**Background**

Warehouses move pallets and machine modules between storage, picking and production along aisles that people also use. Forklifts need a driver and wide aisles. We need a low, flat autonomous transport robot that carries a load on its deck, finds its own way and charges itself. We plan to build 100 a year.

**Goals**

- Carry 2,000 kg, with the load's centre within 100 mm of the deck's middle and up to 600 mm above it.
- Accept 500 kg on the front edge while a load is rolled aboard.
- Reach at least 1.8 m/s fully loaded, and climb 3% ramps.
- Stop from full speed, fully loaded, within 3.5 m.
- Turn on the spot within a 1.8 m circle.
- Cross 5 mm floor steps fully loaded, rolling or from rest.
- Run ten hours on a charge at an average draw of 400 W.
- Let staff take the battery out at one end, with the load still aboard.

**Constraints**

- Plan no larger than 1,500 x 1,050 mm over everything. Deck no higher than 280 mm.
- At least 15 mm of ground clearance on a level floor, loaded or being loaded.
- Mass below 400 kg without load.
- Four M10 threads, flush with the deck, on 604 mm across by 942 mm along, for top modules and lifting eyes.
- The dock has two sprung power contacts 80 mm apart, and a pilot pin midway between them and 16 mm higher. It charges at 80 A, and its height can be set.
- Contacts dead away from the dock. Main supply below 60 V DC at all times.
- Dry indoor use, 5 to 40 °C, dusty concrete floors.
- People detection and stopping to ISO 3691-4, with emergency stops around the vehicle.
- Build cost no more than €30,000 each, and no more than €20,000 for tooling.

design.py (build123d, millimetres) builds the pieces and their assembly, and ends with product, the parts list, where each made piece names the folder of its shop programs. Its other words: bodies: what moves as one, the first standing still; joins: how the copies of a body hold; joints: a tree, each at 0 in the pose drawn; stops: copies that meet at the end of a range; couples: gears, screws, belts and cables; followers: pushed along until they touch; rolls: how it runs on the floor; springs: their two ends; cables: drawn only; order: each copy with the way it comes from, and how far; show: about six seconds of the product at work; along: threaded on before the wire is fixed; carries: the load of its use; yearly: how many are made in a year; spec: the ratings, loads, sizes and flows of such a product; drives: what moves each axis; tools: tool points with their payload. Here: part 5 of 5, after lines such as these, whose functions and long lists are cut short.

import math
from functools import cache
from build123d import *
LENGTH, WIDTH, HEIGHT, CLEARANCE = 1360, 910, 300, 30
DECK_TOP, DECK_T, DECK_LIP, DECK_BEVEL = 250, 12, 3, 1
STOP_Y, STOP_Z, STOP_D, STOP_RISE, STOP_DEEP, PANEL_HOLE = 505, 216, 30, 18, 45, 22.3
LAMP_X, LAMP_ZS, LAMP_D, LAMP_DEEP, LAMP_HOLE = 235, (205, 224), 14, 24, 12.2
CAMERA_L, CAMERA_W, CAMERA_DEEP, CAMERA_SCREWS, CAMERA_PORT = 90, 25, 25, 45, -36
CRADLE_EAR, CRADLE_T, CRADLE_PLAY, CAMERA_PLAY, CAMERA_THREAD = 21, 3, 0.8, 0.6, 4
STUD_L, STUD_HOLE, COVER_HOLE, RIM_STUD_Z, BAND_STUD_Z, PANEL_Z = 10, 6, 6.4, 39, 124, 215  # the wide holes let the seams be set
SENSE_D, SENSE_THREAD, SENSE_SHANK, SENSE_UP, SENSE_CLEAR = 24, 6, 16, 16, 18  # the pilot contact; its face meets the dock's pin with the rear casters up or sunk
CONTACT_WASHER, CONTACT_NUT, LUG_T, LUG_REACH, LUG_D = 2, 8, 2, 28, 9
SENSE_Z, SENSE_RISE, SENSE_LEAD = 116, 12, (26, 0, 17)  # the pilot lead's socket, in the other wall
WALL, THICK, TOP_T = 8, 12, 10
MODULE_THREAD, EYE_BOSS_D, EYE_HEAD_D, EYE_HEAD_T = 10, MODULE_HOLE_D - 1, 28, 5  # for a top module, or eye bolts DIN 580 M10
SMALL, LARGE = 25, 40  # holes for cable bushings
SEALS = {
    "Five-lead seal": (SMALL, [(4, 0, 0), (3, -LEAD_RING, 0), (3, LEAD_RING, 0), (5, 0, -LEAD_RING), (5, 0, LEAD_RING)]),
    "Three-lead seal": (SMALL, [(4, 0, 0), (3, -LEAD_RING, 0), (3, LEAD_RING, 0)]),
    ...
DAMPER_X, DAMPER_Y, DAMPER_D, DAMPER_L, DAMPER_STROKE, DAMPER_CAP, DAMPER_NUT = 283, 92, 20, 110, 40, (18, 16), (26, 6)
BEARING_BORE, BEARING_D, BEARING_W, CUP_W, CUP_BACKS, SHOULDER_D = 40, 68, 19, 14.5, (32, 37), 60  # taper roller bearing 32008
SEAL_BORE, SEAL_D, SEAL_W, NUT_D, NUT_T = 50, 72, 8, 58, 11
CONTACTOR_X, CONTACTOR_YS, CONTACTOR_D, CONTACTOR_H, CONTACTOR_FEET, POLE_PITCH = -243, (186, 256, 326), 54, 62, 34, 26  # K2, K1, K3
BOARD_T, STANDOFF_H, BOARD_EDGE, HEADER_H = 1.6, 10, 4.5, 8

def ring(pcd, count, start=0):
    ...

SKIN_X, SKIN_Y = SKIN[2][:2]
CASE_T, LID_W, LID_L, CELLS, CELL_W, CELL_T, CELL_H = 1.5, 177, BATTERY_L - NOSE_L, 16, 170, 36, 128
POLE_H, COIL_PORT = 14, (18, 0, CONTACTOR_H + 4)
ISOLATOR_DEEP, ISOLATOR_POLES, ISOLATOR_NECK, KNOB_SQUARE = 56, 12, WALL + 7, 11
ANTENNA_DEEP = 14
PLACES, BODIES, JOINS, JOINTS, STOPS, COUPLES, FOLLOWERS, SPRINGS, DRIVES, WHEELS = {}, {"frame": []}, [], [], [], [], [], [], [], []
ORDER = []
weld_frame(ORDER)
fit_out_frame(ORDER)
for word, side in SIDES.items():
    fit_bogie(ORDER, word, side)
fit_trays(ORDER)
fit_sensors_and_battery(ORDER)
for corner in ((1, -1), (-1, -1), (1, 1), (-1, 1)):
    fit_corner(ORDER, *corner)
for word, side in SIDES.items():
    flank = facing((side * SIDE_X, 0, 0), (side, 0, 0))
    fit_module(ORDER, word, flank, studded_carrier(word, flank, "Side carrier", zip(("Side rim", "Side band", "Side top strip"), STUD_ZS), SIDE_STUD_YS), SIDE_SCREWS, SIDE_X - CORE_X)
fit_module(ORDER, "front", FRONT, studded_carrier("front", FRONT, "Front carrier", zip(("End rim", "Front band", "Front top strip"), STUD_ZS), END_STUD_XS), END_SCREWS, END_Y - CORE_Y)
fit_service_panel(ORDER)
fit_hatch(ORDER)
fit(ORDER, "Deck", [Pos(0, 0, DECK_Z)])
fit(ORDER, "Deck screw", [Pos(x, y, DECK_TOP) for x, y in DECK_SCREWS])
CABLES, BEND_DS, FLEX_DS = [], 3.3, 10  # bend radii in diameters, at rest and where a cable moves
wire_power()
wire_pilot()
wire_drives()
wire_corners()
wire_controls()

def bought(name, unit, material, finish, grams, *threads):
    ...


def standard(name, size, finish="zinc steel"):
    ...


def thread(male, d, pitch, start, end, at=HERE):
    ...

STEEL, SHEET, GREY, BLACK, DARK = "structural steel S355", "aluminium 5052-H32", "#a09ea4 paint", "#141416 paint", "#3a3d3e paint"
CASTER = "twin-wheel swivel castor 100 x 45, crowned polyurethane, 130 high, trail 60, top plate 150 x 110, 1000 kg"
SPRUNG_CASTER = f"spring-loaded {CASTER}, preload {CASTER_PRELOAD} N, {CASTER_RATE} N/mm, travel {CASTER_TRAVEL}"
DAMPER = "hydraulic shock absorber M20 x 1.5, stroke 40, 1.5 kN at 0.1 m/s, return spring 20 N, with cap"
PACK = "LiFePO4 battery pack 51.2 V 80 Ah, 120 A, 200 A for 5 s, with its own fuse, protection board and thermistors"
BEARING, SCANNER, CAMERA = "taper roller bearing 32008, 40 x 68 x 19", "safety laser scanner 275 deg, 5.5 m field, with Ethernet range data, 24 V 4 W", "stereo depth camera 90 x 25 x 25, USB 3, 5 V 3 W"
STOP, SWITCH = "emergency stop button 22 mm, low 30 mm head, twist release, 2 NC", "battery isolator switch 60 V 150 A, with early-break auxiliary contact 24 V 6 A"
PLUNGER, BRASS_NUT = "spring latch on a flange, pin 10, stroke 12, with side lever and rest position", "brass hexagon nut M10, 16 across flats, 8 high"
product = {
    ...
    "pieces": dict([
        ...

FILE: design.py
        bought("Bearing cup", BEARING, "bearing steel 100Cr6", "ground steel", 89),
        bought("Bearing cone", BEARING, "bearing steel 100Cr6", "ground steel", 181),
        bought("Shaft seal", "rotary shaft seal 50 x 72 x 8, type AS, nbr", "rubber", "black rubber", 37),
        bought("Axle nut", "self-locking bearing nut KMK 8, M40 x 1.5, 58 x 11", "steel", "blackened steel", 85, thread(False, BEARING_BORE, 1.5, 0, NUT_T)),
        bought("Axle key", "parallel key DIN6885 A 8 x 7 x 50, steel C45", "steel C45", "bright steel", 21),
        bought("Motor key", "parallel key DIN6885 A 6 x 6 x 25, steel C45", "steel C45", "bright steel", 7),
        bought("Pivot bush", "flanged composite bush 30 x 34 x 26, flange 42", "mild steel strip with sintered bronze and PTFE lining", "tin-plated steel", 46),
        bought("Shim ring", "shim ring DIN 988 30 x 42, stainless, picked to suit", "stainless steel 304", "stainless steel", 8),
        bought("Buffer", "hard polyurethane stop pad 30 x 5, 95 Shore A, stud M8 x 9", "polyurethane on steel", "orange plastic", 15, thread(True, 8, 1.25, 0, 1 - TOP_T)),
        bought("Nose stop", "hard polyurethane stop pad 40 x 10, 95 Shore A, stud M8 x 9", "polyurethane on steel", "orange plastic", 40, thread(True, 8, 1.25, 0, 1 - TOP_T)),
        bought("Damper body", DAMPER, "steel", "blackened steel", 200, thread(True, DAMPER_D, 1.5, 0, DAMPER_L)),
        bought("Damper rod", DAMPER, "hardened steel", "chrome", 50),
        bought("Damper nut", "hex lock nut M20x1.5, 26 across flats, 6 high", "steel", "zinc steel", 13, thread(False, DAMPER_D, 1.5, 0, DAMPER_NUT[1])),
        bought("Caster plate", CASTER, "steel", "zinc steel", 1800),
        bought("Caster balls", CASTER, "bearing steel 100Cr6", "steel", 55),
        bought("Caster fork", CASTER, "steel", "zinc steel", 1550),
        bought("Caster wheel", CASTER, "cast iron with sealed ball bearings", "grey paint", 1150),

        bought("Caster tyre", CASTER, "polyurethane", "#b5442a plastic", 135),
        bought("Sprung caster plate", SPRUNG_CASTER, "steel", "zinc steel", 1720),
        bought("Sprung caster balls", SPRUNG_CASTER, "bearing steel 100Cr6", "steel", 55),
        bought("Sprung caster fork", SPRUNG_CASTER, "steel", "zinc steel", 1800),
        bought("Sprung caster link", SPRUNG_CASTER, "steel", "zinc steel", 1020),
        bought("Caster spring", SPRUNG_CASTER, "polyurethane rubber", "#d8a020 plastic", 68),
        bought("Sprung caster wheel", SPRUNG_CASTER, "cast iron with sealed ball bearings", "grey paint", 1150),
        bought("Sprung caster tyre", SPRUNG_CASTER, "polyurethane", "#b5442a plastic", 135),
        bought("Battery case", PACK, "steel", "black paint", 8200),
        bought("Battery lid", PACK, "steel", "black paint", 1340),
        bought("Battery cells", PACK, "aluminium", "blue plastic", CELLS * 1630),
        bought("Battery manager", PACK, "aluminium", "green plastic", 900),
        bought("Battery plug", "keyed two-pole battery plug 120 A, with four signal contacts", "PC V0", "blue plastic", 110),
        bought("Latch body", PLUNGER, "steel", "zinc steel", 130),
        bought("Latch bolt", PLUNGER, "hardened steel", "blackened steel", 55),
        bought("Pilot socket", "M12 panel socket, M16 thread, 60 V 4 A", "brass", "nickel", 25, thread(True, 16, 1.5, 0, -16), thread(False, 12, 1, SENSE_RISE, 3)),
        bought("Pilot plug", "right-angle M12 plug, 60 V 4 A", "TPU", "black plastic", 10, thread(True, 12, 1, SENSE_RISE, SENSE_RISE - 7)),
        bought("Charging socket", "single-pole battery panel socket 120 A, M22 thread, keyed by pole", "PA6-GF30 V0", "orange plastic", 35, thread(True, 22, 1.5, 0, -16)),
        bought("Charging boot", "rubber boot for M22 panel socket, cable 8", "rubber EPDM", "black rubber", 5),
        bought("Pilot boot", "rubber boot for M16 panel socket, cable 3", "rubber EPDM", "black rubber", 4),
        bought("Charging plug", "single-pole right-angle battery plug 120 A, latching, keyed by pole", "PA6-GF30 V0", "orange plastic", 40),
        bought("Cable lug", "tubular crimp lug 16 mm2, M10", "copper", "tin", 6),
        bought("Isolator", SWITCH, "PA6-GF30 V0", "black plastic", 195, thread(True, 22, 1.5, 1, ISOLATOR_NECK),
               thread(False, 3, 0.5, ISOLATOR_NECK + KNOB_SQUARE, ISOLATOR_NECK + 2)),
        bought("Isolator knob", SWITCH, "PA6", "red plastic", 12),
        bought("Contactor", "sealed DC contactor 150 A, coil 24 V 2 W with suppressor and mirror contact", "PA6-GF30 V0", "black plastic", 330,
               *[thread(True, 6, 1, CONTACTOR_H, CONTACTOR_H + POLE_H, Pos(x, y)) for x, y in ring(POLE_PITCH, 2, 90)]),
        bought("Main fuse", "bolt-down fuse 125 A 70 V in covered holder", "PBT-GF30 V0", "red plastic", 110),
        bought("Drive fuses", "two bolt-down fuses 50 A 70 V, slow, in covered holder with common input", "PBT-GF30 V0", "red plastic", 130),
        bought("Auxiliary fuse", "cartridge fuses 10 x 38, 16 A and 2 x 2 A, 125 V DC, in covered three-way holder", "PBT-GF30 V0", "black plastic", 170),
        bought("Power relay", "solid-state battery switch 48 V 20 A, with key input, off-delay and low-voltage cut-off", "PBT-GF30 V0", "black plastic", 120),
        bought("Charge relay", "force-guided relay module, coil 24 V, 2 NO and 1 NC, 6 A", "PBT-GF30 V0", "yellow plastic", 70),
        bought("Supply diodes", "redundancy diode module 24 V, 2 x 5 A, with a 2 A fuse in its second input", "PBT-GF30 V0", "black plastic", 60),
        bought("Minus post", "insulated power terminal post M8, 250 A", "PA6-GF30 V0", "black plastic", 60),
        bought("Precharge resistor", "aluminium-clad resistor 47 ohm 25 W", "aluminium", "gold", 20),
        bought("Servo drive", "servo drive 48 V, 40 A, 100 A peak, CANopen, safe stop 1, safe torque off, safe brake control with its own supply", "aluminium", "blue paint", 850),
        bought("Converter 24 V", "DC converter 48 V to 24 V 10 A", "aluminium", "aluminium", 650),
        bought("Converter 12 V", "DC converter 48 V to 12 V 8 A", "aluminium", "aluminium", 260),
        bought("Brake chopper", "shunt regulator with 0.6 ohm braking resistor and thermal contact, clamps at 59 V, 98 A for 2 s", "aluminium", "aluminium", 900),
        bought("Computer", "fanless industrial computer 12 V 45 W, with CAN, RS-485, USB 3 and audio", "aluminium", "dark grey paint", 1500),
        bought("Router", "industrial dual-band wireless router with five-port switch, 24 V 7 W", "aluminium", "blue paint", 230),
        bought("Inertial sensor", "six-axis inertial sensor, USB 5 V", "aluminium", "orange paint", 20),
        bought("Safety controller", "programmable safety controller 24 V 10 W with speed monitor, for DIN rail", "PC V0", "yellow plastic", 520),
        bought("DIN rail", "DIN rail EN 60715 35 x 7.5, 172 long", "steel", "zinc steel", 58),
        bought("Rail end stop", "snap-on end stop for DIN rail 35, 8 wide", "PA6", "grey plastic", 9),
        bought("Speaker", "warning loudspeaker, 66 square, 8 ohm 5 W", "steel", "black paint", 138),
        bought("Scanner body", SCANNER, "aluminium", "#202022 paint", 450),
        bought("Scanner optics", SCANNER, "PC", "black plastic", 220),
        bought("Scanner pad", "self-adhesive rubber levelling washer 16 x 5.5 x 5", "rubber", "black rubber", 1),
        bought("Camera body", CAMERA, "aluminium", "aluminium", 66, *[thread(False, 3, 0.5, -CAMERA_DEEP, CAMERA_THREAD - CAMERA_DEEP, Pos(x, y)) for x, y in ring(CAMERA_SCREWS, 2)]),
        bought("Camera glass", CAMERA, "PC", "black plastic", 6),
        bought("Camera plug", "moulded USB type C plug", "TPE", "black plastic", 4),
        bought("LED strip", "self-adhesive COB LED strip 10 x 275, blue, 24 V 2.5 W", "silicone", "white plastic", 7),
        bought("Stop button", STOP, "PA6", "#e8303c plastic", 20, thread(True, 22, 1.5, 0, -12)),
        bought("Stop contacts", STOP, "PA6", "grey plastic", 28),
        bought("Lamp", "panel LED lamp 12 mm, white, 24 V 0.5 W", "PC", "white plastic", 8, thread(True, 12, 1, 0, -LAMP_DEEP)),
        bought("Key switch", "key switch 22 mm, 2 NO, 60 V 3 A", "zinc", "nickel", 45, thread(True, 22, 1.5, 0, -16)),
        bought("Push button", "panel push button 19 mm, momentary, 5 A", "stainless steel 304", "stainless steel", 25, thread(True, 19, 1, 0, -16)),
        bought("Network socket", "capped M12 Ethernet panel socket, M16 thread", "brass", "nickel", 25, thread(True, 16, 1.5, 0, -16)),
        bought("Wi-Fi antenna", "dual-band knuckle antenna on SMA bulkhead socket", "TPE", "#303032 plastic", 18, thread(True, 6.35, 0.7, 0, -ANTENNA_DEEP)),
        bought("Radio antenna", "stub knuckle antenna on SMA bulkhead socket", "TPE", "#303032 plastic", 10, thread(True, 6.35, 0.7, 0, -ANTENNA_DEEP)),
        bought("Antenna nut", "SMA bulkhead nut 1/4-36", "brass", "nickel", 0.5, thread(False, 6.35, 0.7, 0, 2)),
        bought("Panel nut M22", "hex lock nut M22x1.5, 26 across flats, 3 high", "brass", "nickel", 5, thread(False, 22, 1.5, 0, 3)),
        bought("Panel nut M19", "hex lock nut M19x1, 22 across flats, 2.5 high", "brass", "nickel", 3, thread(False, 19, 1, 0, 2.5)),
        bought("Panel nut M16", "hex lock nut M16x1.5, 19 across flats, 2.8 high", "brass", "nickel", 3, thread(False, 16, 1.5, 0, 2.8)),
        bought("Panel nut M12", "hex lock nut M12x1, 15 across flats, 2.5 high", "brass", "nickel", 2, thread(False, 12, 1, 0, 2.5)),
        bought("Small cable bushing", "ribbed nylon cable bushing 25 x 19", "PA6", "black plastic", 2),
        bought("Large cable bushing", "ribbed nylon cable bushing 40 x 32", "PA6", "black plastic", 5),
        *[bought(name, f"slit sealing grommet {hole}, IP54, for cables of {', '.join(str(d) for d, *_ in leads)}", "rubber EPDM", "black rubber", 4 if hole == SMALL else 9) for name, (hole, leads) in SEALS.items()],
        bought("Weld stud", "weld stud M4 x 10, ISO 13918 PT, aluminium AlMg3", SHEET, "aluminium", 0.4, thread(True, 4, 0.7, 1, STUD_L)),
        bought("Flange nut M4", "serrated flange nut M4, class 8, zinc plated", "steel, class 8", "zinc steel", 1.5, thread(False, 4, 0.7, 0, 4.6)),
        bought("Flange nut M6", "serrated flange nut M6, class 8, zinc plated", "steel, class 8", "zinc steel", 3.2, thread(False, 6, 1, 0, 6)),
        bought("Standoff", "hexagon standoff M3 x 10, male 6", "brass", "brass", 2, thread(True, 3, 0.5, 0, -6), thread(False, 3, 0.5, STANDOFF_H, STANDOFF_H - 7)),
        *[bought(name, BRASS_NUT, "brass", "brass", 10, thread(False, 10, 1.5, 0, CONTACT_NUT)) for name in ("Contact nut", "Lug nut")],
        bought("Contact washer", "brass washer 10.5 x 20 x 2", "brass", "brass", 4),
        bought("Pilot nut", "brass hexagon nut M6, 10 across flats, 5 high", "brass", "brass", 2.5, thread(False, SENSE_THREAD, 1, 0, 5)),
        # Screws are of class 8.8 or better, and go in with medium thread locker.
        *[standard(f"Cap screw {size}", f"ISO4762 {size}") for size in ("M3x8", "M4x10", "M4x25", "M5x16", "M8x20", "M8x25", "M8x40", "M10x20", "M10x25")],
        *[standard(f"Button screw {size}", f"ISO7380 {size}", "blackened steel") for size in ("M3x6", "M4x6", "M5x10", "M5x12", "M6x12")],
        *[standard(f"Countersunk screw {size}", f"ISO10642 {size}") for size in ("M5x12", "M5x16")],
        standard("Deck screw", "ISO10642 M6x20", "blackened steel"),
    ]),
    "bodies": BODIES,
    "joins": JOINS,
    "joints": JOINTS,
    "stops": STOPS,
    "couples": COUPLES,
    "followers": FOLLOWERS,
    "springs": SPRINGS,
    "drives": DRIVES,
    "rolls": {"along": [0, -1, 0], "wheels": WHEELS},  # it also steers, and turns on the spot, by running its drive wheels at different speeds
    # In travel the load's centre lies within 100 of the deck's middle, and at most 600 above it; the frame would not lift a rear caster in a full stop until it lay 225 ahead.
    # A load that crosses the front edge sets the frame down on its nose stops, and the dampers let it back onto the sprung casters.
    "tools": [{"on": "Deck-1", "at": [0, 0, DECK_TOP], "payload_kg": 2000}],
    "carries": [{"on": ["Deck-1"], "newtons": 19620}],  # spread by a pallet or a top module; the brakes' 2,400 N hold it three times over on a slope of 3%
    # Rails
    #   51.2 V, 120 A: battery, plug, isolator, 125 A fuse, then the link of K1 and K3. 16 mm2 (8 across), red and black; minus ends on the post.
    #   51.2 V drive bus: K1 and K2 in series, 16 mm2 to the drive fuses, then 50 A and 10 mm2 (7 across) to each servo drive; 40 A each, 100 A for 2 s.
    #     47 ohm across K2 precharges it, through a 2 A fuse in each of its leads.
    #     The brake chopper lies on 10 mm2 behind the left drive's fuse. It takes the 52 A of a full stop when the battery cannot; stuck on, it draws 85 A, and its thermal contact opens K1 and K2.
    #   51.2 V charge, 80 A, ending at 56.8 V: the two contacts, the hatch's plugs, then K3. 16 mm2.
    #     K3's coil is fed only by the dock, with 24 V and 2 A at most on the pilot contact, which makes last and breaks first; off the dock the contacts are dead.
    #     In series lie the isolator's auxiliary contact and the charge relay (red, 0.75 mm2). So the isolator, the key, each stop button and the robot itself open K3.
    #     Behind the isolator's contact the pilot also feeds the safety controller, through the supply diodes, so that it can close the relay on a flat battery.
    #   51.2 V auxiliary, 8 A, 16 A fuse, 2.5 mm2: the power relay, then the 24 V and 12 V converters. The key works the relay, which also lets go at 46 V; keyed off, nothing draws.
    #   24 V, 10 A: converter, then the distribution board's five fused branches (grey): through the supply diodes, the safety controller with scanners, coils and brakes 4 A, light board 2 A, router 1 A, each drive's logic 1 A.
    #   12 V, 8 A: converter to computer (grey).  5 V, 3 A: the computer's USB ports.
    # Users
    #   Motors, 38 A rated, 85 A peak, and their 24 V 0.8 A brakes: servo drive of that side, which holds them to 38 A after 2 s; orange sleeve with 3 x 6 + 2 x 0.5 mm2, M40 plug of 70 A.  Encoders: the same drive, green.
    #   Servo drives: safe stop, safe torque off and the second encoder channel to the safety controller (yellow); CAN from computer to right drive, left drive and the battery's plug (blue).
    #   Each brake's supply: a two-channel output of the safety controller (yellow), in series with the drive's safe brake control.
    #   Five stop buttons, two scanners, key switch, reset and brake-release buttons, the chopper's thermal contact and the contactors' mirror contacts: inputs of the safety controller (yellow).
    #   Coils of K1 and K2: its outputs (yellow). A stop is of category 1: the motors brake on a monitored ramp, from at most 1.9 m/s and with 800 N a wheel; at standstill, or if the ramp is missed, it takes their torque,
    #     cuts the brakes' supply and opens K1 and K2.
    #   Charge relay: an output of the safety controller, which also reads its NC contact and the pilot's voltage (yellow). It closes only docked, keyed on and with no stop button pressed.
    #     To end a charge or to leave, it is opened; the drives are freed once K3's mirror contact shows K3 open.
    #   Four cameras, inertial sensor, light board, safety controller and router: computer (blue).  Loudspeaker: computer (black).
    #   The scanners' range data, by which it maps, steers and backs onto its dock: Ethernet to the router (blue), and so to the computer.
    #   Four LED strips and four lamps: light board (grey).  Antennas (black) and network socket (blue): router.  There is no fan.
    # Each lead ends in its maker's plug or a crimped lug, and is tied to the bridge and beside each bushing; most of these are left out
    "cables": CABLES,
    "order": ORDER,
    "show": [
        {"light": True, "seconds": 0.5},
        {"move": {"roll": 900}, "seconds": 2.4},
        {"move": {joint["name"]: 180 for joint in JOINTS if joint["name"].endswith("swivel")}, "seconds": 0.8},
        {"move": {"roll": 0}, "seconds": 2.4},
    ],
    "spec": {"size": [2 * (SKIN_X + STOP_RISE), LENGTH, HEIGHT], "grams": 340000, "volts": 51.2, "watts": 400, "run_hours": 10, "mates": [["Lifting boss-1", f"M{MODULE_THREAD}"]]},
}
